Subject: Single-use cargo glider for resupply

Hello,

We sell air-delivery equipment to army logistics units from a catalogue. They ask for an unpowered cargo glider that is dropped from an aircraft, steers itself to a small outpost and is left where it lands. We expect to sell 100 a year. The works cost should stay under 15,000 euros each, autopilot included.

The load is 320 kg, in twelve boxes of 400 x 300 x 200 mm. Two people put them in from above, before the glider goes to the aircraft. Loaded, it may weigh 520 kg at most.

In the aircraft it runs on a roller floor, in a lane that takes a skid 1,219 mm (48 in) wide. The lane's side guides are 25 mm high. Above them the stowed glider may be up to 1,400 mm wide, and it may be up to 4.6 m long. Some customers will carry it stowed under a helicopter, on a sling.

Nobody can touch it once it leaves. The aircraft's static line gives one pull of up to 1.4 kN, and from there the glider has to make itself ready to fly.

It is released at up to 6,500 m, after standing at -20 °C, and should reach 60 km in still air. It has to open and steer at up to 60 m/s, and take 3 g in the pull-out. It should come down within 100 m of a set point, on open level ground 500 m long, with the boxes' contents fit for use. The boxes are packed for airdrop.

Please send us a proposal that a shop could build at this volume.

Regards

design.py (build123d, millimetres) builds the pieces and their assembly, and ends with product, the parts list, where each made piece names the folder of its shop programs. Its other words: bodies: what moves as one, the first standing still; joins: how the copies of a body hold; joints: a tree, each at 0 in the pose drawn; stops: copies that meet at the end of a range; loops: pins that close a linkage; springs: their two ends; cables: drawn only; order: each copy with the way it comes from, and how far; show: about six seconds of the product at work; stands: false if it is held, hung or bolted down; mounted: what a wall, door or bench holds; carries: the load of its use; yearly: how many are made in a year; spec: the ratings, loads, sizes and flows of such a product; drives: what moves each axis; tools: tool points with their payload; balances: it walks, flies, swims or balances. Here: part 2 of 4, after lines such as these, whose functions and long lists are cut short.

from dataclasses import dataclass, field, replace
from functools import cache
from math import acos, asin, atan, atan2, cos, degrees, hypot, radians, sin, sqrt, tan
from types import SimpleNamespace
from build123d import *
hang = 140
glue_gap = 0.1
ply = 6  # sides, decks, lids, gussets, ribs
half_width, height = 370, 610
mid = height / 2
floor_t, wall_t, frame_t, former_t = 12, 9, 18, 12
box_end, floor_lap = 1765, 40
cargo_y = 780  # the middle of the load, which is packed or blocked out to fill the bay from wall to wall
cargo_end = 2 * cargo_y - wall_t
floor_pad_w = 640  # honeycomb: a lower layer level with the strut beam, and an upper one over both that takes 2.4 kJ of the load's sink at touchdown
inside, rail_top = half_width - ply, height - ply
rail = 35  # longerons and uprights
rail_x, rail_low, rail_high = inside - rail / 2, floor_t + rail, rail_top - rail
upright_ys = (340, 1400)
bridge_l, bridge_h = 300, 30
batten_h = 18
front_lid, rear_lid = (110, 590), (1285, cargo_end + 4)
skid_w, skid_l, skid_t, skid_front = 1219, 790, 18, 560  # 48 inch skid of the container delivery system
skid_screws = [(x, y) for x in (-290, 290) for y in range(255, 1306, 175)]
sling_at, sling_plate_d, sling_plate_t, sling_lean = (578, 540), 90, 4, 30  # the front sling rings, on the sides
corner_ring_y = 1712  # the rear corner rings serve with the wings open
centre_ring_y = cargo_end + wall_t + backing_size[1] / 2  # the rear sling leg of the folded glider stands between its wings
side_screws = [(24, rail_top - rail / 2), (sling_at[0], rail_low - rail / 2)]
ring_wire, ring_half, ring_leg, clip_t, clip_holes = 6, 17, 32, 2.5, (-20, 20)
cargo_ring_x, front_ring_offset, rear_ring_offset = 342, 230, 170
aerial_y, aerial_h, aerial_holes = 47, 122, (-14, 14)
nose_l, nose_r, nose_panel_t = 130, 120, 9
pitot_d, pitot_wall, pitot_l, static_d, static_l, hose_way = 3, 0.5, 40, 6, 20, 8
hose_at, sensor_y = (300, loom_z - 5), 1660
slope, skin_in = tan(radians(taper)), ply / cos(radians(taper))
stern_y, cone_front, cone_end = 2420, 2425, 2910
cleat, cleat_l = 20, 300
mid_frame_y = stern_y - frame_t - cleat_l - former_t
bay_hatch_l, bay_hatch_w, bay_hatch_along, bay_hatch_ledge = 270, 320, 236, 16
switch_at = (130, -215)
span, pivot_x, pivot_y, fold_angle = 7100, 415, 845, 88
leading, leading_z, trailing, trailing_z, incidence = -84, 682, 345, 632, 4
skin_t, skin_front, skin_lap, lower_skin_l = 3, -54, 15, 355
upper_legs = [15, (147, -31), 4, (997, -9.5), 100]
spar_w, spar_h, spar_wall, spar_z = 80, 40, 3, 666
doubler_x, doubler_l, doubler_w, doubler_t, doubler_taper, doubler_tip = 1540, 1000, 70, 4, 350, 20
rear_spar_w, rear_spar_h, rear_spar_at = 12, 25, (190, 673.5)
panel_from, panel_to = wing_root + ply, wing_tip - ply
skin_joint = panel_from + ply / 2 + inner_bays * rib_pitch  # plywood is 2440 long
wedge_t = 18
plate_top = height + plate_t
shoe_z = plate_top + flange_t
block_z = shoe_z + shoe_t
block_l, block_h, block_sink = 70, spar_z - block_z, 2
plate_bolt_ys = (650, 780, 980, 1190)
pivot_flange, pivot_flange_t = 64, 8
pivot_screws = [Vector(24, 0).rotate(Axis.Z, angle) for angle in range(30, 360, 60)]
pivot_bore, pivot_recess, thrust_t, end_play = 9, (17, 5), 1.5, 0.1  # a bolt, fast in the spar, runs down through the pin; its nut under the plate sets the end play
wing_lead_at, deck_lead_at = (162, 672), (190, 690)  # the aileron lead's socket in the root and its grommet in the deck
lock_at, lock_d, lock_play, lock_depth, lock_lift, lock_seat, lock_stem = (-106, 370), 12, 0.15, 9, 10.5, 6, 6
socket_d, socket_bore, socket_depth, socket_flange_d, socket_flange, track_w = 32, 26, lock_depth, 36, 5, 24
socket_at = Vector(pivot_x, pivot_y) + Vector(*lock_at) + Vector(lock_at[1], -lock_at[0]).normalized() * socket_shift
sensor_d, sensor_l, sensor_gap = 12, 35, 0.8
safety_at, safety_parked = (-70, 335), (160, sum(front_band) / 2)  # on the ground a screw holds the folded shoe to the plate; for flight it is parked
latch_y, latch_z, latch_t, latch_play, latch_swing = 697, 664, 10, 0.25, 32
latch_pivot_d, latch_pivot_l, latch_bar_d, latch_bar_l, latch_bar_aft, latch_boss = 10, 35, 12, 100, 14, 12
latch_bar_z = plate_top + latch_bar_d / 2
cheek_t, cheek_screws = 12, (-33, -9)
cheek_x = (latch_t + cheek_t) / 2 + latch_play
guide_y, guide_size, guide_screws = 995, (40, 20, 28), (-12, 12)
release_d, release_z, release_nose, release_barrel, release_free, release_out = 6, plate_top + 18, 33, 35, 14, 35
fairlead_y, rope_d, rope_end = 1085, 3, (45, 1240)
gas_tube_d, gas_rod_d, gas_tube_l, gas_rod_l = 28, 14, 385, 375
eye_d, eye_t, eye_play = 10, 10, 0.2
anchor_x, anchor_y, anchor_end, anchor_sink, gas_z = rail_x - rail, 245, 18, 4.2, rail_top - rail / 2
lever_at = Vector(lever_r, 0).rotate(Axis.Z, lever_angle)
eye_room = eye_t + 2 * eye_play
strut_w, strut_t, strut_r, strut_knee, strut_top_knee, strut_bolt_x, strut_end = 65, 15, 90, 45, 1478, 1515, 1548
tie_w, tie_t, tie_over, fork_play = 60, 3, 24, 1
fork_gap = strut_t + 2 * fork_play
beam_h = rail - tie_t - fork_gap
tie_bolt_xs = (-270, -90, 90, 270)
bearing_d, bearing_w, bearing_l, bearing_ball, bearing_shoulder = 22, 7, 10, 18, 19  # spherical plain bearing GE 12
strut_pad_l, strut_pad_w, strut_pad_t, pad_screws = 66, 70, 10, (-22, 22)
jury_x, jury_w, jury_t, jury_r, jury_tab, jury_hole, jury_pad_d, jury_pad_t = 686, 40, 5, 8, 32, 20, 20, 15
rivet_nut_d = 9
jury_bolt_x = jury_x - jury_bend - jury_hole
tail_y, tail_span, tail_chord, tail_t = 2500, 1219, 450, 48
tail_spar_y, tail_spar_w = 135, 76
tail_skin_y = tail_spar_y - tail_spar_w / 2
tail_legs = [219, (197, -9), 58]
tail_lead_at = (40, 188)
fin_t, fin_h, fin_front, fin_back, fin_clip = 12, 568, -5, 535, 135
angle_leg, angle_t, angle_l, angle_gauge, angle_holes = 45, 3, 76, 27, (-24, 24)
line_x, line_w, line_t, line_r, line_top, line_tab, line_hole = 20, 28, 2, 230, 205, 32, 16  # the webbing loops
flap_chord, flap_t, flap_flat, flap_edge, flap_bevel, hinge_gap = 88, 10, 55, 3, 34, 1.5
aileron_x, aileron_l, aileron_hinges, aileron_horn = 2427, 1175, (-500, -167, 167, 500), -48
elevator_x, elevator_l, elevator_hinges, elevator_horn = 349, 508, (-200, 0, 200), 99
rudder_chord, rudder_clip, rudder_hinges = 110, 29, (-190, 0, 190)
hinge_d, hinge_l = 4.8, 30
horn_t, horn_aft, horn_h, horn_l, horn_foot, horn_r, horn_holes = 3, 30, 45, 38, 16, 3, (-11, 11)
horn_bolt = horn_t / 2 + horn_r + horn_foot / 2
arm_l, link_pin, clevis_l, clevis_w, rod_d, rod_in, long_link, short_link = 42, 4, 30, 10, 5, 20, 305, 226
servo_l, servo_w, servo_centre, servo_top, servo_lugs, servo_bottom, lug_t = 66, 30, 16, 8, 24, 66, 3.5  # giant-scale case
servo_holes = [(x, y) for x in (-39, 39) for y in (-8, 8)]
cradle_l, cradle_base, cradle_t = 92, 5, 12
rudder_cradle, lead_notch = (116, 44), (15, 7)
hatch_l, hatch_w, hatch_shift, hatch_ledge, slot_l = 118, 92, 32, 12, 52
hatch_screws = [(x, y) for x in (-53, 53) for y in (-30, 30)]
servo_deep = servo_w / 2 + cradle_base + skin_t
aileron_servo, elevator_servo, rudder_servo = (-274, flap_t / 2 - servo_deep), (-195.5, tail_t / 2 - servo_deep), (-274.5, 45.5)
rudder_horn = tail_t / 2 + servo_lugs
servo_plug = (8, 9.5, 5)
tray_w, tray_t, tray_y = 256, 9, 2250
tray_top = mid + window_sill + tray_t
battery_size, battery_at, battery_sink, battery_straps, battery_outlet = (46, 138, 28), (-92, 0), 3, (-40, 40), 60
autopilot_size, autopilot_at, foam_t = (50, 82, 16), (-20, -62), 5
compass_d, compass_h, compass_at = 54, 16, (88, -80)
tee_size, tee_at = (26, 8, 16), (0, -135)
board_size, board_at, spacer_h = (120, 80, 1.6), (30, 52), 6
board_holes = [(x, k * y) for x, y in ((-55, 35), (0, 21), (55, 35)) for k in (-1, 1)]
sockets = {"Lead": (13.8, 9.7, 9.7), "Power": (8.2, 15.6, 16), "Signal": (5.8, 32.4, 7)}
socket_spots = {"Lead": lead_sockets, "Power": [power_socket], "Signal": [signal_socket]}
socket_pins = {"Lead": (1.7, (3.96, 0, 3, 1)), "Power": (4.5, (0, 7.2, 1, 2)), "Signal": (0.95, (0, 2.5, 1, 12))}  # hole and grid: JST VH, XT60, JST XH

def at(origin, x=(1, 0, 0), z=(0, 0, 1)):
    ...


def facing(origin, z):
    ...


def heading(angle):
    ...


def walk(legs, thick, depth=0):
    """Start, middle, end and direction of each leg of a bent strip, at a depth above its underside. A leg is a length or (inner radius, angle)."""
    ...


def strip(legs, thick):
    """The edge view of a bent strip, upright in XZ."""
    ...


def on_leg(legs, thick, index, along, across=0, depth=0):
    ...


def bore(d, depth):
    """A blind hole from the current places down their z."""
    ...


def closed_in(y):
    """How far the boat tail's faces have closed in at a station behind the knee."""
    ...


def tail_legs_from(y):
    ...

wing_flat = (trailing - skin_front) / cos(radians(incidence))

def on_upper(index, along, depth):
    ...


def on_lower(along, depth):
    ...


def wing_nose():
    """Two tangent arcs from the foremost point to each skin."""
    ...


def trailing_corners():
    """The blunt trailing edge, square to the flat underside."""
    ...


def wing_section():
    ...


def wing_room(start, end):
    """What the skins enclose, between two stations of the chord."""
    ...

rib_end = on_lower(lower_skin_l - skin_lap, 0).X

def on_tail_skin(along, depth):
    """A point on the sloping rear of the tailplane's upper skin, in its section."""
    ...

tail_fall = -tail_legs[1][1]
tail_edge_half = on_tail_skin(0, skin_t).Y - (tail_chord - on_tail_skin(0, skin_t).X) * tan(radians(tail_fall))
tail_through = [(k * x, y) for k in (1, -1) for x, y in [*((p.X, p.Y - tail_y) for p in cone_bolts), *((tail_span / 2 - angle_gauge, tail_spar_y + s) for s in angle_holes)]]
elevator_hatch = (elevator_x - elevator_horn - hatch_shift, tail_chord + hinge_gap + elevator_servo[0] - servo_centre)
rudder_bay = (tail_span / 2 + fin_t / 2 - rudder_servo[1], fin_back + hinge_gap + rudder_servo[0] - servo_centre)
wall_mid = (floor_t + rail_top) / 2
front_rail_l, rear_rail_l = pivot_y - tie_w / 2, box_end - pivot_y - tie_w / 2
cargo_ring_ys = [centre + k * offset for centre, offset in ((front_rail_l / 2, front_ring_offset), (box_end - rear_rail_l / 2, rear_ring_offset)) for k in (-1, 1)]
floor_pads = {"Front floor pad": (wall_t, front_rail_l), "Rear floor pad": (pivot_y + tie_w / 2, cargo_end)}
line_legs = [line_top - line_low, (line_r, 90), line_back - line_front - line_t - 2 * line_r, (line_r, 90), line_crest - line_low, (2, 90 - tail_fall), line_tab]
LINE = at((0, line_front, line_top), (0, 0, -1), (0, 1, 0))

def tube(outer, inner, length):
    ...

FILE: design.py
def wing_rib(doubled):
    """The rear spar drops into its notch from above."""
    with BuildPart() as rib:
        with BuildSketch():
            add(wing_room(-doubler_w / 2 + 5 if doubled else -spar_w / 2, rib_end - glue_gap))
            with Locations((-spar_w / 2, spar_z + spar_h / 2)):
                Rectangle(2 * spar_w, spar_h + 2 * glue_gap, mode=Mode.SUBTRACT)
            if doubled:
                with Locations((0, spar_z + spar_h + doubler_t + glue_gap)):
                    Rectangle(doubler_w + 1, 2 * spar_h, align=(Align.CENTER, Align.MAX), mode=Mode.SUBTRACT)
            with Locations((rear_spar_at[0], rear_spar_at[1] - rear_spar_h / 2 - glue_gap)):
                Rectangle(rear_spar_w + 2 * glue_gap, 2 * rear_spar_h, align=(Align.CENTER, Align.MIN), mode=Mode.SUBTRACT)
            for x, z, d in ((76, 685, 42), (124, 678, 36), (*wing_lead_at, 26), (226, 660, 16)):
                with Locations((x, z)):
                    Circle(d / 2, mode=Mode.SUBTRACT)
        extrude(amount=ply / 2, both=True)
    return rib.part


@cache
def make_wing_rib():
    return wing_rib(doubled=False)


@cache
def make_doubler_rib():
    return wing_rib(doubled=True)


@cache
def make_tip_cap():
    with BuildPart() as cap:
        extrude(wing_section(), amount=ply / 2, both=True)
    return cap.part


@cache
def make_root_cap():
    with BuildPart() as cap:
        add(make_tip_cap())
        with Locations(wing_lead_at):
            Hole(10.2 / 2)
    return cap.part


@cache
def make_root_wedge():
    """Sets the wing's incidence on the level shoe."""
    with BuildPart() as wedge:
        with BuildSketch():
            Polygon((leading + 2, block_z), (rib_end, block_z), (rib_end, trailing_z + 12), (leading + 2, leading_z - 4), align=None)
            add(wing_section().translate((0, -glue_gap)), mode=Mode.SUBTRACT)
        extrude(amount=wedge_t / 2, both=True)
    return wedge.part


@cache
def make_leading_edge():
    with BuildPart() as edge:
        with BuildSketch():
            with BuildLine():
                add(wing_nose())
                Polyline(on_upper(0, 0, skin_t), on_upper(0, 0, -glue_gap), on_lower(0, skin_t + glue_gap), on_lower(0, 0))
            make_face()
            add(wing_room(leading, -spar_w / 2 - glue_gap))
            with Locations((-spar_w / 2, leading_z + 1)):
                SlotOverall(60, 24, mode=Mode.SUBTRACT)  # lightening groove
        extrude(amount=(panel_to - panel_from) / 2, both=True)
    return edge.part


def trailing_section():
    with BuildSketch() as section:
        top, bottom = trailing_corners()
        Polygon(on_lower(lower_skin_l, skin_t + glue_gap), on_lower(lower_skin_l, 0), bottom, top, on_upper(4, upper_legs[4], skin_t), on_upper(4, upper_legs[4], -glue_gap), align=None)
        add(wing_room(rib_end, trailing))
    return section.sketch


@cache
def make_port_trailing_edge():
    """Along z from the pivot."""
    with BuildPart() as edge:
        extrude(Pos(0, 0, panel_from) * trailing_section(), amount=panel_to - panel_from, dir=(0, 0, 1))
        with Locations(*[facing(on_lower(wing_flat, flap_t / 2) + Vector(0, 0, aileron_x + s), heading(-incidence)) for s in aileron_hinges]):
            bore(hinge_d + glue_gap, hinge_l)
    return edge.part


@cache
def make_starboard_trailing_edge():
    return mirror(make_port_trailing_edge(), Plane.XY)


def upper_skin(length):
    with BuildPart() as skin:
        extrude(strip(upper_legs, skin_t), amount=length / 2, both=True)
    return skin.part


@cache
def make_inner_upper_skin():
    return upper_skin(skin_joint - panel_from)


@cache
def make_outer_upper_skin():
    return upper_skin(panel_to - skin_joint)


spar_on_skin = -skin_front / cos(radians(incidence))


@cache
def make_inner_lower_skin():
    """x along the span from the pivot, y aft from its front edge."""
    with BuildPart() as skin:
        with BuildSketch():
            with Locations((panel_from, 0)):
                Rectangle(skin_joint - panel_from, lower_skin_l, align=(Align.MIN, Align.MIN))
            with Locations((0, spar_on_skin)):
                Rectangle(block_l + 1, spar_w + 1.5, mode=Mode.SUBTRACT)
            with Locations((strut_bolt_x, spar_on_skin)):
                Rectangle(strut_pad_l + 1, strut_pad_w + 3, mode=Mode.SUBTRACT)
            with Locations((jury_bolt_x, spar_on_skin)):
                Circle(jury_pad_d / 2 + 1, mode=Mode.SUBTRACT)
        extrude(amount=skin_t / 2, both=True)
    return skin.part


@cache
def make_outer_lower_skin():
    with BuildPart() as skin:
        with BuildSketch():
            with Locations((skin_joint, 0)):
                Rectangle(panel_to - skin_joint, lower_skin_l, align=(Align.MIN, Align.MIN))
            with Locations((aileron_x - aileron_horn + hatch_shift, wing_flat + hinge_gap + aileron_servo[0] + servo_centre)):
                RectangleRounded(hatch_w + 1, hatch_l + 1, 5.5, mode=Mode.SUBTRACT)
        extrude(amount=skin_t / 2, both=True)
    return skin.part


# ---------------------------------------------------------------- tailplane and fins

@cache
def make_tail_spar():
    with BuildPart() as spar:
        Box(tail_span, tail_spar_w, tail_t - 2 * skin_t)
        with Locations(*[(x, y - tail_spar_y) for x, y in tail_through]):
            Hole(6.6 / 2)
    return spar.part


@cache
def make_tail_leading_edge():
    with BuildPart() as edge:
        with BuildSketch():
            Ellipse(tail_skin_y, tail_t / 2)
            split(bisect_by=Plane.YZ, keep=Keep.BOTTOM)
            SlotOverall(110, 22, mode=Mode.SUBTRACT)  # lightening groove
        extrude(amount=tail_span / 2, both=True)
    return edge.part


tail_rib_end = on_tail_skin(tail_legs[2] - skin_lap, -glue_gap)


@cache
def make_tail_trailing_edge():
    top = [tail_rib_end, on_tail_skin(tail_legs[2], -glue_gap), on_tail_skin(tail_legs[2], skin_t), Vector(tail_chord, tail_edge_half)]
    with BuildPart() as edge:
        with BuildSketch():
            Polygon(*[(p.X, -p.Y) for p in top], *top[::-1], align=None)
        extrude(amount=tail_span / 2, both=True)
        with Locations(*[facing((tail_chord, 0, k * (elevator_x + s)), (1, 0, 0)) for k in (-1, 1) for s in elevator_hinges]):
            bore(hinge_d + glue_gap, hinge_l)
        screw = (LINE * on_leg(line_legs, line_t, 6, line_hole, depth=line_t)).position
        with Locations(*[facing((screw.Y - tail_y, screw.Z - mid, x), heading(90 - tail_fall)) for x in (-line_x, line_x)]):
            bore(2.7, 12)
    return edge.part


@cache
def make_tail_rib():
    start = Vector(tail_skin_y + tail_spar_w, tail_t / 2 - skin_t - glue_gap)
    a, m, b, _ = (p + Vector(tail_skin_y, tail_t / 2 - skin_t) if isinstance(p, Vector) else p for p in walk(tail_legs, skin_t, -glue_gap)[1])
    with BuildPart() as rib:
        with BuildSketch():
            with BuildLine():
                Polyline((start.X, 0), start, a)
                ThreePointArc(a, m, b)
                Polyline(b, tail_rib_end, (tail_rib_end.X, 0))
                mirror(about=Plane.XZ)
            make_face()
            with Locations((start.X, 0)):
                SlotOverall(56, 22, mode=Mode.SUBTRACT)
            with Locations((270, 0)):
                SlotOverall(110, 24, mode=Mode.SUBTRACT)
        extrude(amount=ply / 2, both=True)
    return rib.part


@cache
def make_upper_tail_skin():
    with BuildPart() as skin:
        extrude(strip(tail_legs, skin_t), amount=tail_span / 2, both=True)
        with BuildSketch():
            with Locations(*[(y - tail_skin_y, x) for x, y in tail_through]):
                Circle(6.6 / 2)
            for k in (-1, 1):
                with Locations((tail_lead_at[1] - tail_skin_y, k * tail_lead_at[0])):
                    Circle(20 / 2)
                with Locations((rudder_bay[1] - tail_skin_y, k * rudder_bay[0])):
                    Rectangle(servo_l + 1, servo_w + 1)
                    with Locations((-servo_l / 2, 0)):
                        SlotOverall(2 * lead_notch[0], lead_notch[1])
                    with Locations(*servo_holes):
                        Circle(3.2 / 2)
        extrude(amount=skin_t, mode=Mode.SUBTRACT)
    return skin.part


@cache
def make_lower_tail_skin():
    with BuildPart() as skin:
        extrude(strip(tail_legs, skin_t), amount=tail_span / 2, both=True)
        with BuildSketch():
            with Locations(*[(y - tail_skin_y, x) for x, y in tail_through]):
                Circle(6.6 / 2)
            with Locations(*[(elevator_hatch[1] - tail_skin_y, k * elevator_hatch[0]) for k in (-1, 1)]):
                RectangleRounded(hatch_l + 1, hatch_w + 1, 5.5)
        extrude(amount=skin_t, mode=Mode.SUBTRACT)
    return skin.part


@cache
def make_tail_angle():
    with BuildPart() as angle:
        with BuildSketch():
            Rectangle(angle_leg, angle_t, align=Align.MIN)
            Rectangle(angle_t, angle_leg, align=Align.MIN)
        extrude(amount=angle_l / 2, both=True)
        with Locations(*[place for s in angle_holes for place in (facing((angle_gauge, 0, s), (0, 1, 0)), facing((0, angle_gauge, s), (1, 0, 0)))]):
            Hole(6.6 / 2, 2 * angle_t)
    return angle.part


@cache
def make_fin():
    top = [(fin_front, fin_h / 2 - fin_clip), (fin_front + fin_clip, fin_h / 2), (fin_back, fin_h / 2)]
    with BuildPart() as fin:
        with BuildSketch() as outline:
            Polygon(*[(x, -y) for x, y in top], *top[::-1], align=None)
            fillet(outline.vertices().filter_by(lambda v: v.X < fin_back), 15)
            with Locations(*[(tail_spar_y + s, k * (tail_t / 2 + angle_gauge)) for s in angle_holes for k in (-1, 1)]):
                Circle(6.6 / 2, mode=Mode.SUBTRACT)
        extrude(amount=fin_t / 2, both=True)
        with Locations(*[facing((fin_back, s, 0), (1, 0, 0)) for s in rudder_hinges]):
            bore(hinge_d + glue_gap, hinge_l)
    return fin.part


# ---------------------------------------------------------------- control surfaces: hinge line on z, chord along x

def flap_section(chord, thick, edge):
    nose = thick / 2 * tan(radians(flap_bevel))
    top = [(nose, thick / 2), *[(flap_flat, thick / 2)] * (edge < thick), (chord, edge / 2)]
    return Face(Wire.make_polygon([(0, 0), *[(x, -y) for x, y in top], *top[::-1]]))


def flap(section, length, hinges, horn, clip=0):
    with BuildPart() as surface:
        extrude(section, amount=length / 2, both=True)
        if clip:
            split(bisect_by=Plane((0, 0, -length / 2), z_dir=(-sin(radians(clip)), 0, cos(radians(clip)))))
        with Locations(*[facing((0, 0, s), (-1, 0, 0)) for s in hinges]):
            bore(hinge_d + glue_gap, hinge_l + 1)
        with Locations(*[facing((horn_aft + s, 0, horn + horn_bolt), (0, 1, 0)) for s in horn_holes]):
            Hole(4.2 / 2)
    return surface.part


@cache
def make_aileron():
    return flap(flap_section(flap_chord, flap_t, flap_edge), aileron_l, aileron_hinges, aileron_horn)


@cache
def make_elevator():
    return flap(flap_section(flap_chord, flap_t, flap_edge), elevator_l, elevator_hinges, elevator_horn)


@cache
def make_rudder():
    return flap(flap_section(rudder_chord, fin_t, fin_t), fin_h, rudder_hinges, rudder_horn, rudder_clip)


horn_rise, horn_tip = horn_h - horn_t - horn_r, 6
horn_legs = [horn_foot, (horn_r, 90), horn_rise + horn_tip]


@cache
def make_horn():
    blade = on_leg(horn_legs, horn_t, 2, 0)
    with BuildPart() as horn:
        extrude(strip(horn_legs, horn_t), amount=horn_l / 2, both=True)
        with BuildSketch(blade):
            with Locations((3, 0)):
                Rectangle(horn_h, 2 * horn_l, align=(Align.MIN, Align.CENTER))
            Polygon((3, -horn_l / 2), (horn_rise + 1, 0.2 - horn_tip), (horn_rise + 1, horn_tip - 0.2), (3, horn_l / 2), align=None, mode=Mode.SUBTRACT)
            with Locations((horn_rise, 0)):
                Circle(horn_tip - 0.1, mode=Mode.SUBTRACT)
                Circle((link_pin + 0.1) / 2)
        extrude(amount=horn_t, mode=Mode.SUBTRACT)
        with Locations(*[(horn_foot / 2, s) for s in horn_holes]):
            Hole(4.2 / 2)
    return horn.part


def pushrod(link):
    with BuildPart() as rod:
        Cylinder(rod_d / 2, link - 2 * rod_in)
    return rod.part


@cache
def make_long_pushrod():
    return pushrod(long_link)


@cache
def make_short_pushrod():
    return pushrod(short_link)


@cache
def make_servo_cradle():
    with BuildPart() as cradle:
        with BuildSketch():
            with Locations((0, cradle_base / 2)):
                Rectangle(cradle_l, servo_w + cradle_base)
            Rectangle(servo_l + 0.6, servo_w + 2 * glue_gap, mode=Mode.SUBTRACT)
            with Locations(*servo_holes):
                Circle(2 / 2, mode=Mode.SUBTRACT)
        extrude(amount=cradle_t / 2, both=True)
    return cradle.part


@cache
def make_rudder_cradle():
    """The servo's lead goes down through the notch ahead of its case."""
    with BuildPart() as cradle:
        with BuildSketch():
            Rectangle(*rudder_cradle)
            Rectangle(servo_l + 0.6, servo_w + 0.6, mode=Mode.SUBTRACT)
            with Locations((servo_l / 2, 0)):
                SlotOverall(2 * lead_notch[0], lead_notch[1], mode=Mode.SUBTRACT)
            with Locations(*servo_holes):
                Circle(2 / 2, mode=Mode.SUBTRACT)
        extrude(amount=cradle_t / 2, both=True)
    return cradle.part


@cache
def make_servo_hatch():
    with BuildPart() as hatch:
        with BuildSketch():
            RectangleRounded(hatch_l, hatch_w, 5)
            with Locations((-servo_centre, -hatch_shift)):
                SlotOverall(slot_l, 10, mode=Mode.SUBTRACT)
            with Locations(*hatch_screws):
                Circle(3.2 / 2, mode=Mode.SUBTRACT)
        extrude(amount=skin_t / 2, both=True)
    return hatch.part


@cache
def make_servo_hatch_frame():
    with BuildPart() as frame:
        with BuildSketch():
            RectangleRounded(hatch_l + 12, hatch_w + 24, 5)
            RectangleRounded(hatch_l - 2 * hatch_ledge, hatch_w - 12, 3.5, mode=Mode.SUBTRACT)
            with Locations(*hatch_screws):
                Circle(2 / 2, mode=Mode.SUBTRACT)
        extrude(amount=ply / 2, both=True)
    return frame.part


# ---------------------------------------------------------------- avionics

@cache
def make_tray():
    with BuildPart() as tray:
        with BuildSketch():
            with Locations((0, (mid_frame_y + stern_y) / 2 - tray_y)):
                RectangleRounded(tray_w, stern_y - mid_frame_y, 5)
            with Locations(*[(battery_at[0] + k * (battery_size[0] / 2 + 2), battery_at[1] + s) for k in (-1, 1) for s in battery_straps]):
                SlotOverall(28, 7, rotation=90, mode=Mode.SUBTRACT)
            with Locations(*[(board_at[0] + x, board_at[1] + y) for x, y in board_holes]):
                Circle(2 / 2, mode=Mode.SUBTRACT)
        extrude(amount=-tray_t)
        with BuildSketch():
            with Locations(battery_at):
                RectangleRounded(battery_size[0] + 0.4, battery_size[1] + 0.4, 3.2)
        extrude(amount=-battery_sink, mode=Mode.SUBTRACT)
    return tray.part


@cache
def make_foam_pad():
    with BuildPart() as pad:
        with BuildSketch():
            RectangleRounded(*autopilot_size[:2], 3)
        extrude(amount=foam_t)
    return pad.part


@cache
def make_power_board():
    with BuildPart() as board:
        with BuildSketch():
            Rectangle(*board_size[:2])
            with Locations(*board_holes):
                Circle(3.2 / 2, mode=Mode.SUBTRACT)
            for kind, (hole, grid) in socket_pins.items():
                with Locations(*socket_spots[kind]), GridLocations(*grid):
                    Circle(hole / 2, mode=Mode.SUBTRACT)
        extrude(amount=board_size[2])
    return board.part


# ---------------------------------------------------------------- bought parts

def turned(*profile):
    with BuildPart() as piece:
        with BuildSketch(Plane.XZ):
            Polygon(*profile, align=None)
        revolve(axis=Axis.Z)
    return piece.part


@cache
def make_screw(kind, d, length):
    """A standard screw: the head bears at z = 0, and the shank points down."""
    r = d / 2
    tip = [(0, -length), (0.15 * r, -length), (r, d - length)] if kind in ("WOOD", "TAPPING") else [(0, -length), (0.8 * r, -length), (r, 0.1 * d - length)]
    head_r, head_h = {"ISO7380": ({4: 3.8}.get(d, 0.875 * d), 0.55 * d), "ISO4762": ({6: 5, 8: 6.5}.get(d), d), "TAPPING": (0.95 * d, 0.83 * d),
                      "ISO4017": (0.7 * d, 0.66 * d), "ISO4014": (0.7 * d, 0.625 * d), "WOOD": (d, 0), "ISO10642": (1.12 * d, 0)}[kind]
    with BuildPart() as screw:
        with BuildSketch(Plane.XZ):
            with BuildLine():
                if kind in ("WOOD", "ISO10642"):
                    Polyline(*tip, (r, r - head_r), (head_r, 0), (0, 0), close=True)
                elif kind in ("ISO7380", "TAPPING"):
                    Polyline((0.5 * head_r, head_h), (0, head_h), *tip, (r, 0), (head_r, 0), (head_r, 0.25 * head_h))
                    RadiusArc((0.5 * head_r, head_h), (head_r, 0.25 * head_h), head_r)
                else:
                    Polyline(*tip, (r, 0), (head_r, 0), (head_r, head_h), (0, head_h), close=True)
            make_face()
        revolve(axis=Axis.Z)
        with BuildSketch(Plane.XY.offset(head_h)):
            if kind in ("ISO4017", "ISO4014"):
                RegularPolygon(nut_sizes[d][0] / 2, 6, major_radius=False)
            elif kind in ("WOOD", "TAPPING"):
                Rectangle(0.9 * d, 0.2 * d)
                Rectangle(0.2 * d, 0.9 * d)
            else:
                RegularPolygon(0.32 * d, 6, major_radius=False)
        if kind in ("ISO4017", "ISO4014"):
            extrude(amount=-head_h)
        else:
            extrude(amount=-0.35 * d, mode=Mode.SUBTRACT)
    return screw.part


nut_sizes = {4: (7, 3.2, 5), 5: (8, 4.7, 6.2), 6: (10, 5.2, 7), 8: (13, 6.8, 9.2), 10: (16, 8.4, 11.4), 12: (18, 10.8, 14.4)}  # across flats, hexagon, overall
washer_sizes = {"Washer M4": (4.3, 9, 0.8), "Washer M6": (6.4, 12, 1.6), "Washer M12": (13, 24, 2.5),
                "Wide washer M4": (4.3, 12, 1), "Wide washer M6": (6.4, 18, 1.6), "Wide washer M8": (8.4, 24, 2), "Wide washer M12": (13, 37, 3)}


@cache
def make_nut(d, thin=False):
    flats, hexagon, overall = nut_sizes[d]
    with BuildPart() as nut:
        with BuildSketch():
            RegularPolygon(flats / 2, 6, major_radius=False)
        extrude(amount=d / 2 if thin else hexagon)
        if not thin:
            Cylinder(0.45 * flats, overall, align=(Align.CENTER, Align.CENTER, Align.MIN))
        Hole(d / 2)
    return nut.part


@cache
def make_washer(name):
    inner, outer, thick = washer_sizes[name]
    return tube(outer, inner, thick)


@cache
def make_bush(inner, outer, length, flange_d, flange):
    """The flange's underside at z = 0; the length is over the flange."""
    r, out, end = inner / 2 + 0.02, outer / 2 + 0.025, flange - length
    return turned((r, end), (out - 0.4, end), (out, end + 0.8), (out, 0), (flange_d / 2, 0), (flange_d / 2, flange), (r + 0.4, flange), (r, flange - 0.4))


@cache
def make_bearing_ring():
    """The outer ring, about its middle."""
    with BuildPart() as ring:
        Cylinder(bearing_d / 2 + 0.015, bearing_w)
        Sphere(bearing_ball / 2 + 0.03, mode=Mode.SUBTRACT)
    return ring.part


@cache
def make_bearing_ball():
    """Clamped in the fork by the strut bolt; the strut turns and tilts on it."""
    with BuildPart() as ball:
        Sphere(bearing_ball / 2)
        Cylinder(bearing_ball, bearing_l, mode=Mode.INTERSECT)
        Hole(12.02 / 2)
    return ball.part


@cache
def make_strut_spacer():
    return tube(16, 12.1, (fork_gap - bearing_l) / 2)


@cache
def make_thrust_washer():
    return tube(20, 10, thrust_t)


@cache
def make_dowel(d, length):
    r, lead = d / 2, d / 10
    return turned((0, 0), (r - lead, 0), (r, lead), (r, length - lead), (r - lead, length), (0, length))


@cache
def make_rivet_nut():
    """Its head bears at z = 0."""
    r = rivet_nut_d / 2 + 0.01
    return turned((3.6, 0.5), (5, 0.5), (5, 0), (r, 0), (r, -14), (3, -14), (3, -6), (3.6, -6))


@cache
def make_grommet():
    return turned((3, 1.5), (8, 1.5), (8, 0), (6, 0), (6, -ply), (7.5, -ply), (6, -ply - 1.5), (3, -ply - 1.5))


@cache
def make_tee_nut():
    return turned((4, -11), (5.02, -11), (5.02, 0), (11, 0), (11, 1.5), (4, 1.5))


@cache
def make_anchor_pin():
    r = eye_d / 2 - 0.02
    return turned((0, -30), (r - 1, -30), (r, -28), (r, 0), (9, 0), (9, 4), (0, 4))


@cache
def make_release_pin():
    """Its shoulder bears on the guide at z = 0, and the lanyard leaves the end of its barrel."""
    r = release_d / 2
    return turned((0, -release_nose), (r - 1, -release_nose), (r, 1 - release_nose), (r, 0), (r + 1, 0), (r + 1, release_barrel - 8), (rope_d / 2 + 0.5, release_barrel), (0, release_barrel))


@cache
def make_rope_eye():
    """The rope enters its barrel along x."""
    with BuildPart() as terminal:
        Cylinder(7, 3)
        with BuildSketch(Plane.YZ.offset(-5)):
            Circle(3.15)
        extrude(amount=-38)
        Hole(6.5 / 2)
    return terminal.part


@cache
def make_eye_nut():
    with BuildPart() as nut:
        Cone(8.5, 6.5, 8.5, align=(Align.CENTER, Align.CENTER, Align.MIN))
        with Locations(Location((0, 0, 18), (90, 0, 0))):
            Torus(11, 3)
        Hole(lock_stem / 2, 12)
    return nut.part


@cache
def make_gas_tube():
    with BuildPart() as cylinder:
        Cylinder(eye_d, eye_t)
        with BuildSketch(Plane.YZ.offset(7)):
            Circle(4.9)
        extrude(amount=20)
        with BuildSketch(Plane.YZ.offset(26)):
            Circle(gas_tube_d / 2)
        extrude(amount=gas_tube_l - 26)
        with BuildSketch(Plane.YZ.offset(gas_tube_l)):
            Circle(gas_rod_d / 2 + 0.05)
        extrude(amount=34 - gas_tube_l, mode=Mode.SUBTRACT)
        Hole((eye_d + 0.1) / 2, eye_t)
    return cylinder.part


@cache
def make_gas_rod():
    with BuildPart() as rod:
        Cylinder(eye_d, eye_t)
        with BuildSketch(Plane.YZ.offset(-7)):
            Circle(4.9)
        extrude(amount=-14)
        with BuildSketch(Plane.YZ.offset(-20)):
            Circle(gas_rod_d / 2)
        extrude(amount=20 - gas_rod_l)
        Hole((eye_d + 0.1) / 2, eye_t)
    return rod.part


@cache
def make_lashing_ring():
    """Its straight bar lies on x."""
    with BuildPart() as ring:
        with BuildLine() as path:
            FilletPolyline((-ring_half, ring_leg), (-ring_half, 0), (ring_half, 0), (ring_half, ring_leg), radius=6)
            ThreePointArc((ring_half, ring_leg), (0, ring_leg + ring_half), (-ring_half, ring_leg))
        with BuildSketch(Plane.YZ):
            Circle(ring_wire / 2)
        sweep(path=path.line)
    return ring.part


@cache
def make_sling_ring():
    """Its boss bears at z = 0, and its bail points along x."""
    boss, half, leg, wire, shank = 18, 13, 75, 8, 32
    with BuildPart() as ring:
        add(turned((0, -shank), (5, -shank), (6, 1 - shank), (6, 0), (boss, 0), (boss, 14), (boss - 3, 17), (0, 17)))
        with BuildSketch(Plane.XY.offset(17)):
            RegularPolygon(nut_sizes[12][0] / 2, 6, major_radius=False)
        extrude(amount=8)
        with BuildLine(Plane.XY.offset(wire)) as bail:
            Line((0, -half), (leg, -half))
            ThreePointArc((leg, -half), (leg + half, 0), (leg, half))
            Line((leg, half), (0, half))
        with BuildSketch(Plane.YZ):
            with Locations((-half, wire)):
                Circle(wire / 2)
        sweep(path=bail.line)
    return ring.part


@cache
def make_ring_clip():
    hole = ring_wire / 2 + glue_gap
    with BuildPart() as clip:
        with BuildSketch(Plane.YZ):
            Rectangle(2 * (clip_holes[1] + 9), clip_t, align=(Align.CENTER, Align.MIN))
            for r, mode in ((hole + clip_t, Mode.ADD), (hole, Mode.SUBTRACT)):
                with Locations((0, hole)):
                    Circle(r, mode=mode)
                    Rectangle(2 * r, 2 * r, align=(Align.CENTER, Align.MAX), mode=mode)
            split(bisect_by=Plane.ZX)
        extrude(amount=10, both=True)
        with Locations(*[(0, s) for s in clip_holes]):
            Hole(6.4 / 2)
    return clip.part


@cache
def make_cargo_strap():
    """Stowed across the bay over the upper floor pad, with an eye round each ring and a cam buckle."""
    reach, eye = cargo_ring_x - ring_half, ring_wire / 2 + glue_gap
    with BuildPart() as strap:
        with BuildSketch(Plane.XZ):
            with Locations((0, rail)):
                Rectangle(2 * reach + 2.4, 2.4)
            with Locations((reach - 150, rail + 4)):
                RectangleRounded(45, 12, 3)
            with GridLocations(2 * reach, 0, 2, 1):
                Rectangle(2.4, rail + 1.2, align=(Align.CENTER, Align.MIN))
                Circle(eye + 1.2)
                Circle(eye, mode=Mode.SUBTRACT)
        extrude(amount=25 / 2, both=True)
    return strap.part


@cache
def make_floor_pad(start, end):
    with BuildPart() as pad:
        Box(floor_pad_w, end - start - 2, rail, align=(Align.CENTER, Align.CENTER, Align.MIN))
    return pad.part


@cache
def make_static_port():
    """Flush with the side's outer face at z = 0; its flange is glued to the inner one."""
    r = static_d / 2
    return turned((0.5, 0), (r, 0), (r, ply), (10, ply), (10, ply + 2), (1.5, ply + 2), (1.5, static_l), (0.5, static_l))


@cache
def make_hose_tee():
    with BuildPart() as tee:
        Box(tee_size[0], tee_size[1], tee_size[1], align=(Align.CENTER, Align.CENTER, Align.MIN))
        Cylinder(tee_size[1] / 2 - 0.5, tee_size[2], align=(Align.CENTER, Align.CENTER, Align.MIN))
    return tee.part


@cache
def make_aerial():
    with BuildPart() as aerial:
        with BuildSketch():
            RectangleRounded(42, 48, 8)
        extrude(amount=3)
        with BuildSketch():
            SlotOverall(40, 10, rotation=90)
        extrude(amount=aerial_h)
        Cylinder(4, 14, align=(Align.CENTER, Align.CENTER, Align.MAX))
        with Locations(*[(x, 0) for x in aerial_holes]):
            Hole(4.3 / 2)
    return aerial.part


SERVO_LEAD = Pos(servo_centre + servo_l / 2, 0, 8 - servo_bottom)


@cache
def make_servo_case():
    """The arm swings in z = 0, about z."""
    with BuildPart() as case:
        with BuildSketch(Plane.XY.offset(-servo_top)):
            with Locations((servo_centre, 0)):
                RectangleRounded(servo_l, servo_w, 2)
        extrude(amount=servo_top - servo_bottom)
        with BuildSketch(Plane.XY.offset(-servo_lugs)):
            with Locations((servo_centre, 0)):
                RectangleRounded(servo_l + 22, servo_w - 2, 3)
                with Locations(*servo_holes):
                    Circle(3.4 / 2, mode=Mode.SUBTRACT)
        extrude(amount=lug_t)
        with Locations((0, 0, -servo_top)):
            Cylinder(11, 5)
            Hole(8.1 / 2, 12)
        with Locations(SERVO_LEAD):
            Box(*servo_plug, align=(Align.MAX, Align.CENTER, Align.CENTER), mode=Mode.SUBTRACT)
    return case.part


@cache
def make_servo_plug():
    with BuildPart() as plug:
        Box(servo_plug[0], servo_plug[1] + 0.02, servo_plug[2] + 0.02, align=(Align.MAX, Align.CENTER, Align.CENTER))
    return plug.part


@cache
def make_servo_arm():
    with BuildPart() as arm:
        with BuildSketch():
            Circle(7.5)
            Polygon((0, -7), (arm_l, -5), (arm_l, 5), (0, 7), align=None)
            with Locations((arm_l, 0)):
                Circle(5)
                Circle((link_pin + 0.1) / 2, mode=Mode.SUBTRACT)
        extrude(amount=horn_t / 2, both=True)
        add(turned((0, -19.9), (4, -19.9), (4, -5.3), (7, -5.3), (7, 0), (3, 0), (3, 3.5), (0, 3.5)))
    return arm.part


@cache
def make_clevis():
    with BuildPart() as clevis:
        with BuildSketch():
            Circle(clevis_w / 2)
            Rectangle(clevis_l, clevis_w, align=(Align.MIN, Align.CENTER))
        extrude(amount=clevis_w / 2, both=True)
        Box(2 * (rod_in - 2), 2 * clevis_w, horn_t + 0.2, mode=Mode.SUBTRACT)
        Hole((link_pin + 0.05) / 2)
        with Locations(facing((clevis_l, 0, 0), (1, 0, 0))):
            bore(rod_d, clevis_l / 2)
    return clevis.part


@cache
def make_hinge_fork():
    with BuildPart() as fork:
        Sphere(hinge_d / 2 - 0.05)
        with BuildSketch(Plane.YZ.offset(-1)):
            Circle(hinge_d / 2)
        extrude(amount=-hinge_l)
        Box(hinge_d + 0.4, 2 * hinge_d, 1.7, mode=Mode.SUBTRACT)
        Hole(1.6 / 2)
    return fork.part


@cache
def make_hinge_tongue():
    with BuildPart() as tongue:
        with BuildSketch():
            Circle(2)
            Rectangle(4, 3, align=(Align.MIN, Align.CENTER))
        extrude(amount=0.75, both=True)
        Cylinder(0.75, 4.2)
        with BuildSketch(Plane.YZ.offset(2.6)):
            Circle(hinge_d / 2)
        extrude(amount=hinge_l - 2.6)
    return tongue.part


@cache
def make_case(size, corner=3):
    with BuildPart() as case:
        with BuildSketch():
            RectangleRounded(*size[:2], corner)
        extrude(amount=size[2])
        chamfer(case.edges().group_by(Axis.Z)[-1], 1)
    return case.part


@cache
def make_compass():
    r = compass_d / 2
    return turned((0, 0), (r, 0), (r, compass_h - 5), (r - 5, compass_h), (0, compass_h))


@cache
def make_battery_strap():
    girth = battery_size[2] - battery_sink + tray_t
    with BuildPart() as strap:
        with BuildSketch(Plane.XZ):
            with Locations((0, girth / 2)):
                RectangleRounded(battery_size[0] + 3, girth + 3, 1.5)
                Rectangle(battery_size[0], girth, mode=Mode.SUBTRACT)
        extrude(amount=10, both=True)
    return strap.part

@cache
def make_master_switch():
    """Its shoulder bears under the deck at z = 0."""
    with BuildPart() as switch:
        Box(30, 17, 22, align=(Align.CENTER, Align.CENTER, Align.MAX))
        add(turned((0, 0), (6, 0), (6, 13), (2, 13), (3, 30), (0, 31)))
        with Locations((-10, 0, -22), (10, 0, -22)):
            Box(1, 6.3, 16)
    return switch.part


@cache
def make_proximity_switch():
    return turned((0, 0), (0, -sensor_l), (sensor_d / 2 - 1, -sensor_l), (sensor_d / 2, 2 - sensor_l), (sensor_d / 2, 0))


def keyed(size, inset):
    with BuildSketch() as outline:
        Rectangle(size[0] - 2 * inset, size[1] - 2 * inset)
        chamfer(outline.vertices().group_by(Axis.X)[-1].sort_by(Axis.Y)[-1], 1.5)
    return outline.sketch


@cache
def make_socket(kind):
    size = sockets[kind]
    with BuildPart() as socket:
        Box(*size, align=(Align.CENTER, Align.CENTER, Align.MIN))
        extrude(Pos(0, 0, 2) * keyed(size, 0.9), amount=size[2], mode=Mode.SUBTRACT)
        with GridLocations(*socket_pins[kind][1]):
            Cylinder(socket_pins[kind][0] / 2 - 0.15, 3.4, align=(Align.CENTER, Align.CENTER, Align.MAX))
    return socket.part


@cache
def make_plug(kind):
    size = sockets[kind]
    with BuildPart() as plug:
        extrude(Pos(0, 0, 2) * keyed(size, 0.89), amount=size[2] + 4)
    return plug.part


BATTERY_OUTLET = Pos(0, battery_outlet, battery_size[2] - sockets["Power"][2]) * Rot(0, 0, 90)


@cache
def make_battery():
    """A hard case with its own socket."""
    with BuildPart() as battery:
        add(make_case(battery_size))
        extrude(BATTERY_OUTLET * Pos(0, 0, 2) * keyed(sockets["Power"], 0.9), amount=battery_size[2], mode=Mode.SUBTRACT)
    return battery.part


@cache
def make_wing_socket():
    """Pulled in with its lead from the servo's hatch; its flange bears inside the root cap, whose outer face is z = 0."""
    return turned((0, -15), (5, -15), (5, -ply - 3), (7.5, -ply - 3), (7.5, -ply), (5, -ply), (5, 8), (4, 8), (4, 0), (0, 0))


@cache
def make_wing_plug():
    return turned((0, 0), (4, 0), (4, 9), (5, 9), (5, 28), (3, 34), (0, 34))


@cache
def make_board_spacer():
    return tube(6, 3.2, spacer_h)


# ---------------------------------------------------------------- where each copy goes, and in which order

UP, DOWN, AFT, FORE, OUT, IN = (0, 0, 1), (0, 0, -1), (0, 1, 0), (0, -1, 0), (1, 0, 0), (-1, 0, 0)
SIDES = {1: "port", -1: "starboard"}
places, bodies, joins, joints, loops, stops, springs, drives, cables = {}, {"fuselage": []}, [], [], [], [], [], [], []
servo_leads = {}


@dataclass
class Bench:
    """A group that is built aside. Places are given for the port side, and side -1 mirrors them."""
    name: str
    side: int = 1
    body: str = "fuselage"
    steps: list = field(default_factory=list)

    def group(self, name, body=None):
        return Bench(f"{SIDES[self.side]} {name}", self.side, body or self.body)

    def way(self, v):
        v = Vector(v)
        return [self.side * v.X, v.Y, v.Z]

    def point(self, v):
        return self.way(Vector(v.position if isinstance(v, Location) else v) + Vector(0, 0, hang))

    def axis(self, place):
        return [self.side * c for c in self.way(Plane(place).z_dir)]

    def put(self, piece, place, across="Y", body=None):
        """Across names the piece's own plane of symmetry, by which a starboard copy is turned over."""
        plane = Plane(place)
        x, z = (Vector(self.way(v)) * (self.side if across == name else 1) for name, v in (("X", plane.x_dir), ("Z", plane.z_dir)))
        places.setdefault(piece, []).append(at(self.point(place), x, z))
        name = f"{piece}-{len(places[piece])}"
        bodies.setdefault(body or self.body, []).append(name)
        return name

    def step(self, names, way, travel=0, **words):
        move = {"path": [self.way(v) for v in way]} if isinstance(way, list) else {"from": self.way(way), "travel": travel} if way else {}
        self.steps.append({"put": names, **move, **words})

    def fit(self, piece, place, way=None, travel=100, across="Y", body=None, **joined):
        name = self.put(piece, place, across, body)
        self.step([name], way, travel)
        joins.extend([name, other, kind] for kind, others in joined.items() for other in others)
        return name

    def screw(self, piece, spots, travel=70, body=None):
        """Screws, nuts and washers, each of which comes in along its own z."""
        names = [self.put(piece, place, body=body) for place in spots]
        ways = [tuple(round(c, 6) for c in Plane(place).z_dir) for place in spots]
        for way in dict.fromkeys(ways):
            self.step([n for n, w in zip(names, ways) if w == way], way, travel)
        return names

    def bolt(self, screw, spots, grip, d, head=None, nut="Washer", travel=70):
        """A through bolt with its lock nut; head and nut name the washer under each."""
        far = [place * Pos(0, 0, -grip) * Rot(180, 0, 0) for place in spots]
        for washer, fastener, places, way in ((head, screw, spots, travel), (nut, f"Lock nut M{d}", far, 25)):
            if washer:
                self.screw(f"{washer} M{d}", places, 20)
            self.screw(fastener, [place * Pos(0, 0, washer_sizes[f"{washer} M{d}"][2] if washer else 0) for place in places], way)

    def take(self, group, way, travel=0):
        self.steps.append({"group": group.name, "steps": group.steps})
        self.step([f"@{group.name}"], way, travel)

    def hinge(self, name, on, moves, place, **words):
        joints.append({"name": name, "type": "hinge", "on": on, "moves": moves, "at": self.point(place), "axis": self.axis(place), **words})

    def lead(self, d, finish, *corners, bodies_on=(), slack_from=None):
        """A cable along straight runs, with a bend at each corner. The first corners may lie on other bodies than the fuselage, or it may come in a free loop from a plug."""
        spots = [Vector(self.point(c)) for c in corners]
        owners = [*bodies_on, *["fuselage"] * len(spots)]
        runs = [(b - a).normalized() for a, b in zip(spots, spots[1:])]
        through = [[owners[0], tuple(spots[0]), tuple(runs[0])]]
        if slack_from:
            body, plug = slack_from
            through.insert(0, [body, self.point(plug), self.way(Plane(plug).z_dir)])
        for k in range(1, len(runs)):
            reach = 3.6 * d * tan(radians(runs[k - 1].get_angle(runs[k]) / 2))
            ends = [(spots[k] - runs[k - 1] * reach, runs[k - 1]), (spots[k] + runs[k] * reach, runs[k])]
            through += [[owners[k], tuple(p), tuple(w)] for p, w in ends[:1 + (reach > 0.2)]]
        cables.append({"d": d, "finish": finish, "through": [*through, [owners[len(runs)], tuple(spots[-1]), tuple(runs[-1])]]})


def ring_on(bench, place, raised=0):
    ring = bench.put("Lashing ring", place * Pos(0, 0, ring_wire / 2 + glue_gap) * Rot(raised, 0, 0), "X")
    clip = bench.put("Ring clip", place, "X")
    bench.step([ring, clip], UP, 80)
    return ring, clip, [place * Pos(0, s, clip_t) for s in clip_holes]


def sling_ring_on(bench, place, raised):
    ring, _, holes = ring_on(bench, place, raised)
    bench.screw("Button bolt M6x55", holes)
    return ring


def build_box(glider):
    """Floor, walls, longerons, boat tail and sides; the top stays open. Returns the copies that later steps are joined to."""
    floor = glider.fit("Floor", at((0, 0, 0), IN, DOWN))
    tie = glider.fit("Strut tie", Pos(0, pivot_y, floor_t + tie_t / 2), UP)
    glider.bolt("Countersunk screw M6x25", [facing((x, pivot_y, 0), DOWN) for x in tie_bolt_xs], floor_t + tie_t, 6)
    glider.fit("Tie packer", Pos(0, pivot_y, floor_t + tie_t + fork_gap / 2), UP, glue=[tie])
    glider.fit("Strut beam", Pos(0, pivot_y, rail_low - beam_h / 2), UP)
    halves = [replace(glider, side=side) for side in SIDES]
    lower, upper, posts, cargo_rings = {}, {}, {}, {y: [] for y in cargo_ring_ys}
    for half in halves:
        lower[half.side] = [half.fit(name, Pos(rail_x, y, rail_low), UP, glue=[floor]) for name, y in (("Front longeron", front_rail_l / 2), ("Rear longeron", box_end - rear_rail_l / 2))]
        for y, rings in cargo_rings.items():
            ring, _, holes = ring_on(half, Pos(cargo_ring_x, y, rail_low))
            half.screw("Pan screw 5.5x32", holes)
            rings.append(ring)
    low_rails = lower[1] + lower[-1]
    front = glider.fit("Front frame", at((0, wall_t, wall_mid), IN, AFT), UP, 650, glue=[floor, *low_rails[::2]])
    bulkhead = glider.fit("Cargo bulkhead", at((0, cargo_end + wall_t, wall_mid), IN, AFT), UP, 650, glue=[floor, *low_rails[1::2]])
    for half in halves:
        fore, aft = lower[half.side]
        bridge = half.fit("Bridge block", Pos(rail_x, pivot_y, rail_low + bridge_h / 2), UP, glue=[fore, aft])
        frames = [(upright_ys[0], "Upright", fore), (pivot_y, "Main post", bridge), (upright_ys[1], "Upright", aft)]
        posts[half.side] = [half.fit(name, Pos(rail_x, y, rail_high), UP, glue=[foot]) for y, name, foot in frames]
        longeron = half.group("upper longeron")
        upper[half.side] = longeron.fit("Upper longeron", Pos(rail_x, 0, rail_top), across="X", glue=[front, bulkhead, *posts[half.side]])
        for y in plate_bolt_ys:
            longeron.fit("Tee nut", facing((rail_x, y, rail_high), DOWN), DOWN, 30, press=[upper[half.side]])
        longeron.fit("Ring backing", Pos(rail_x, corner_ring_y, rail_high), DOWN, 30, glue=[upper[half.side]])
        half.take(longeron, UP, 100)
        for (y, _, foot), upright in zip(frames, posts[half.side]):
            half.fit("Gusset", at((inside - rail - ply / 2, y, rail_low if foot is bridge else floor_t), AFT, OUT), IN, 60, "Z", glue=[foot, upright])
        half.fit("Gusset", at((inside - rail - ply / 2, upright_ys[1], rail_top), FORE, OUT), IN, 60, "Z", glue=[upper[half.side], posts[half.side][2]])
    belly = glider.fit("Belly panel", at((0, box_end, 0), AFT, UP), DOWN, glue=[floor])
    middle = glider.fit("Mid frame", at((0, mid_frame_y, mid), IN, AFT), UP, 600, glue=[belly])
    stern = glider.fit("Stern frame", at((0, stern_y - frame_t, mid), IN, AFT), UP, 400, glue=[belly])
    cleats = {(half.side, k): half.fit("Corner cleat", cleat_place(mid_frame_y + former_t, 1, k), OUT, glue=[middle, stern, *[belly] * (k < 0)]) for half in halves for k in (-1, 1)}
    slings = []
    for half in halves:
        wall = half.group("side")
        side = wall.fit(f"{SIDES[half.side].capitalize()} side", at((half_width, 0, mid), AFT, IN),
                        glue=[floor, front, bulkhead, middle, stern, upper[half.side], *lower[half.side], *posts[half.side], cleats[half.side, 1], cleats[half.side, -1]])
        wall.fit("Static port", facing((half_width, sensor_y, mid), IN), IN, 30, glue=[side])
        boss = at((half_width, *sling_at), (0, sin(radians(sling_lean)), cos(radians(sling_lean))), OUT)
        wall.fit("Sling plate", boss, OUT, 30, glue=[side])
        slings.append(wall.fit("Sling ring", boss * Pos(0, 0, sling_plate_t), OUT, 50))
        for piece, lift in (("Wide washer M12", 0), ("Lock nut M12", washer_sizes["Wide washer M12"][2])):
            wall.screw(piece, [facing((inside - lift, *sling_at), IN)], 30)
        half.take(wall, OUT, 200)
        half.screw("Pan screw 5.5x32", [facing((half_width, *spot), OUT) for spot in side_screws])
    return SimpleNamespace(floor=floor, front=front, bulkhead=bulkhead, upper=upper, formers=[middle, stern], top_cleats=[cleats[side, 1] for side in SIDES], cargo_rings=cargo_rings, slings=slings)


def close_boat_tail(glider, box):
    """Returns the tray."""
    glider.fit("Range finder", Pos(0, sensor_y, floor_t), UP, 100, glue=[box.floor])
    tray = glider.fit("Tray", Pos(0, tray_y, tray_top), FORE, 400, glue=box.formers)
    glider.fit("Hose tee", TRAY * Pos(*tee_at), UP, 50, glue=[tray])
    beam = Bench("sling batten")
    batten = beam.fit("Sling batten", Pos(0, centre_ring_y, rail_top - rail / 2), glue=[box.bulkhead, *box.upper.values()])
    beam.fit("Ring backing", Pos(0, centre_ring_y, rail_high), DOWN, 30, glue=[batten])
    glider.take(beam, UP, 100)
    roof = Bench("rear deck")
    deck = roof.fit("Rear deck", REAR_DECK, glue=[*box.upper.values(), box.bulkhead, batten, *box.formers, *box.top_cleats])
    roof.fit("Bay hatch frame", BAY * Pos(0, 0, -ply - former_t), -BAY_UP, 30, glue=[deck])
    roof.fit("Master switch", SWITCH, -BAY_UP, 45)
    roof.screw("Thin nut M12x0.75", [SWITCH * Pos(0, 0, ply)], 40)
    glider.take(roof, [BAY_UP * 0.5, Vector(UP) * 250])
    for side in SIDES:
        sling_ring_on(replace(glider, side=side), Pos(rail_x, corner_ring_y, height), 0)
    box.slings.append(sling_ring_on(glider, Pos(0, centre_ring_y, height), 90))
    return tray


def fit_out_bay(glider, box):
    """The skid goes on from below; floor pads, straps and the wing openers go in from above; then the decks go on. Returns the drive posts."""
    glider.fit("Skid board", Pos(0, skid_front + skid_l / 2), DOWN, 60, glue=[box.floor])
    glider.screw("Wood screw 5x25", [Pos(x, y, floor_t) for x, y in skid_screws])
    pads = [glider.fit(name, Pos(0, sum(ends) / 2, floor_t), UP, 700, glue=[box.floor]) for name, ends in floor_pads.items()]
    glider.fit("Upper floor pad", Pos(0, cargo_y, rail_low), UP, 700, glue=pads)
    for y, rings in box.cargo_rings.items():
        strap = glider.put("Cargo strap", Pos(0, y + 19, rail_low + ring_wire / 2 + glue_gap))
        glider.step([strap], None, in_place="threaded")
        joins.extend([strap, ring, "tie"] for ring in rings)  # each end is a sewn or buckled loop through its ring
    anchors = [replace(glider, side=side).fit("Anchor block", Pos(anchor_x, anchor_y, rail_top), UP, 60, "X", glue=[box.upper[side], box.front]) for side in SIDES]
    drive_posts = {side: fit_opener(replace(glider, side=side)) for side in SIDES}
    rails = list(box.upper.values())
    battens = [glider.fit(name, Pos(0, y, rail_top - batten_h / 2), UP, glue=ends) for name, y, ends in (("Front batten", front_lid[0], anchors), ("Deck batten", rear_lid[0], rails))]
    brow = Bench("nose deck")
    brow.fit("Nose deck", Pos(0, 0, rail_top), glue=[*rails, *anchors, box.front, battens[0]])
    brow.fit("Aerial", Pos(0, aerial_y, height), UP)
    brow.bolt("Button bolt M4x20", [Pos(x, aerial_y, height + 3) for x in aerial_holes], 3 + ply, 4)
    glider.take(brow, UP, 100)
    glider.fit("Wing deck", Pos(0, 0, rail_top), UP, glue=[*rails, battens[1]])
    glider.screw("Grommet", [Pos(k * deck_lead_at[0], deck_lead_at[1], height) for k in SIDES], 20)
    return drive_posts


def fit_opener(half):
    """The gas spring gets its drive post on the bench, and is pinned in its fork."""
    name = SIDES[half.side]
    opener = half.group("opener", f"{name} wing")
    opener.step([opener.put("Gas spring tube", at(GAS_ANCHOR, GAS_WAY), body=f"{name} gas tube"), opener.put("Gas spring rod", at(GAS_DRIVE, GAS_WAY), body=f"{name} gas rod")], None)
    post = opener.fit("Drive post", Pos(GAS_DRIVE.X, GAS_DRIVE.Y, shoe_z), UP, 40)
    for piece, lower in (("Wide washer M8", 0), ("Lock nut M8", washer_sizes["Wide washer M8"][2])):
        opener.screw(piece, [facing((GAS_DRIVE.X, GAS_DRIVE.Y, gas_z - eye_room / 2 - lower), DOWN)], 20)
    half.take(opener, [GAS_WAY * 40, Vector(UP) * 100])
    half.fit("Anchor pin", Pos(anchor_x, anchor_y, rail_top - anchor_sink), UP, 50)
    return post


def fit_wing_plate(glider):
    """The wing plate is built on the bench with its pivots, lock sockets and release, and screwed down from above."""
    top = Bench("wing plate")
    plate, lock_sockets = top.fit("Wing plate", Pos(0, 0, plate_top)), {}
    halves = [replace(top, side=side) for side in SIDES]
    for half in halves:
        half.fit("Pivot pin", PIVOT * Pos(0, 0, height), DOWN, 80)
        half.screw("Countersunk screw M6x16", [PIVOT * facing((s.X, s.Y, height - pivot_flange_t), DOWN) for s in pivot_screws])
        lock_sockets[half.side] = half.fit("Lock socket", SOCKET * Pos(0, 0, plate_top), DOWN, 40, press=[plate])
        half.fit("Proximity switch", SENSOR, DOWN, 40)
        half.screw("Thin nut M12x1", [SOCKET * facing((0, 0, height - socket_flange), DOWN)], 40)

    lever = Bench("latch", body="latch")
    latch = lever.fit("Latch", LATCH)
    lever.fit("Dowel 10x35", LATCH * Pos(0, 0, -latch_pivot_l / 2), OUT, 40, press=[latch])
    bar = lever.fit("Dowel 12x100", LATCH * Pos(latch_bar_aft, latch_bar_z - latch_z, -latch_bar_l / 2), OUT, 70, press=[latch])
    top.take(lever, UP, 60)
    for half in halves:
        half.fit("Latch cheek", LATCH * Pos(0, 0, cheek_x), OUT, 30, "Z")
        half.screw("Countersunk screw M6x25", [facing((cheek_x, latch_y + s, height), DOWN) for s in cheek_screws])
    guide = top.fit("Release guide", Pos(0, guide_y, plate_top), UP, 40)
    top.screw("Countersunk screw M6x25", [facing((x, guide_y, height), DOWN) for x in guide_screws])
    top.fit("Eye nut", Pos(0, fairlead_y, plate_top), UP, 30)  # it keeps the lanyard's pull in line with the pin
    top.screw("Countersunk screw M6x16", [facing((0, fairlead_y, height), DOWN)])
    glider.take(top, UP, 100)
    glider.screw("Countersunk bolt M8x55", [Pos(k * rail_x, y, plate_top) for k in SIDES for y in plate_bolt_ys])
    glider.screw("Cap screw M8x20", [Pos(k * safety_parked[0], safety_parked[1], plate_top) for k in SIDES])
    pin = glider.fit("Release pin", RELEASE, [Vector(AFT) * release_out, Vector(UP) * 50], body="release")
    glider.fit("Rope eye", ROPE_EYE, UP, 30, body="release")

    # Like a key, the pin only sticks in its guide, pinched by the latch's tail, and is taken away before the wings move.
    joints.append({"name": "release", "type": "slide", "on": "fuselage", "moves": "release", "at": glider.point(RELEASE), "axis": AFT, "range": [0, release_out], "loose": True})
    glider.hinge("latch", "fuselage", "latch", LATCH, range=[0, latch_swing], after={"release": release_free})
    stops.extend([{"joint": "release", "at": 0, "between": [pin, guide]}, {"joint": "latch", "at": 0, "between": [bar, plate]}, {"joint": "latch", "at": latch_swing, "between": [latch, plate]}])
    return plate, lock_sockets


GAS_ANCHOR, GAS_DRIVE = Vector(anchor_x, anchor_y, gas_z), Vector(pivot_x, pivot_y, gas_z) + lever_at
GAS_WAY = (GAS_DRIVE - GAS_ANCHOR).normalized()
LATCH = at((0, latch_y, latch_z), AFT, OUT)
RELEASE = facing((0, guide_y + guide_size[1] / 2, release_z), AFT)
ROPE_EYE = at((*rope_end, height + 3.15), AFT, UP)  # on the lanyard's end; it lies on the deck until the static line is hooked in
SOCKET = Pos(socket_at)
SENSOR = SOCKET * Pos(0, 0, plate_top - socket_depth - sensor_gap)
REAR_DECK = at((0, rear_lid[1], height), AFT, DOWN)
BAY = REAR_DECK * on_leg(tail_legs_from(rear_lid[1]), ply, 2, bay_hatch_along) * Rot(180, 0, 0)
SWITCH = REAR_DECK * on_leg(tail_legs_from(rear_lid[1]), ply, 2, *switch_at, depth=ply) * Rot(180, 0, 0)
BAY_UP = Plane(BAY).z_dir


def cleat_place(front, skins, up):
    y = front + cleat_l / 2
    inset = skins * skin_in + closed_in(y) + cleat / 2 + glue_gap
    along = Vector(-slope, 1, -up * slope).normalized()
    inward = Vector(-1, 0, -up)
    return at((half_width - inset, y, mid + up * (mid - inset)), inward - along * inward.dot(along), along)


def build_nose():
    nose = Bench("nose")
    panel = nose.fit("Nose panel", at((0, -nose_l, mid), OUT, FORE))
    mouldings = []
    for name, inward, reach in (("Long", DOWN, mid), ("Long", UP, mid), ("Short", IN, half_width), ("Short", OUT, half_width)):
        inward = Vector(inward)
        place = at(Vector(0, 0, mid) - inward * reach, inward, inward.cross(Vector(FORE)))
        mouldings.append(nose.fit(f"{name} nose moulding", place, -inward, 60, glue=[panel, *mouldings[:2] * (name == "Short")]))
    nose.fit("Crush block", at((0, nose_panel_t - nose_l, mid), OUT, FORE), AFT, 150, glue=[panel])
    nose.fit("Pitot tube", facing((0, -nose_l, mid), AFT), FORE, 60, glue=[panel])
    return nose


def hatch_place(servo):
    return servo * at((servo_centre, servo_deep - skin_t / 2, -hatch_shift), OUT, AFT)


def servo_place(kind, flap_frame):
    spot, horn, turn = {"aileron": (aileron_servo, aileron_horn, Rot()), "elevator": (elevator_servo, elevator_horn, Rot(0, 180, 0)), "rudder": (rudder_servo, rudder_horn, Rot(0, 0, 180))}[kind]
    return flap_frame * Pos(*spot, horn) * turn


def cradle_place(servo, skin=0):
    return servo * Pos(servo_centre, 0, -servo_lugs - skin - cradle_t / 2)


aileron_hinge = on_lower(wing_flat + hinge_gap, flap_t / 2)
FLAPS = {"aileron": at((pivot_x + aileron_x, pivot_y + aileron_hinge.X, aileron_hinge.Y), (0, cos(radians(incidence)), -sin(radians(incidence))), IN),
         "elevator": at((elevator_x, tail_y + tail_chord + hinge_gap, mid), AFT, IN),
         "rudder": at((tail_span / 2 + fin_t / 2, tail_y + fin_back + hinge_gap, mid), AFT, UP)}
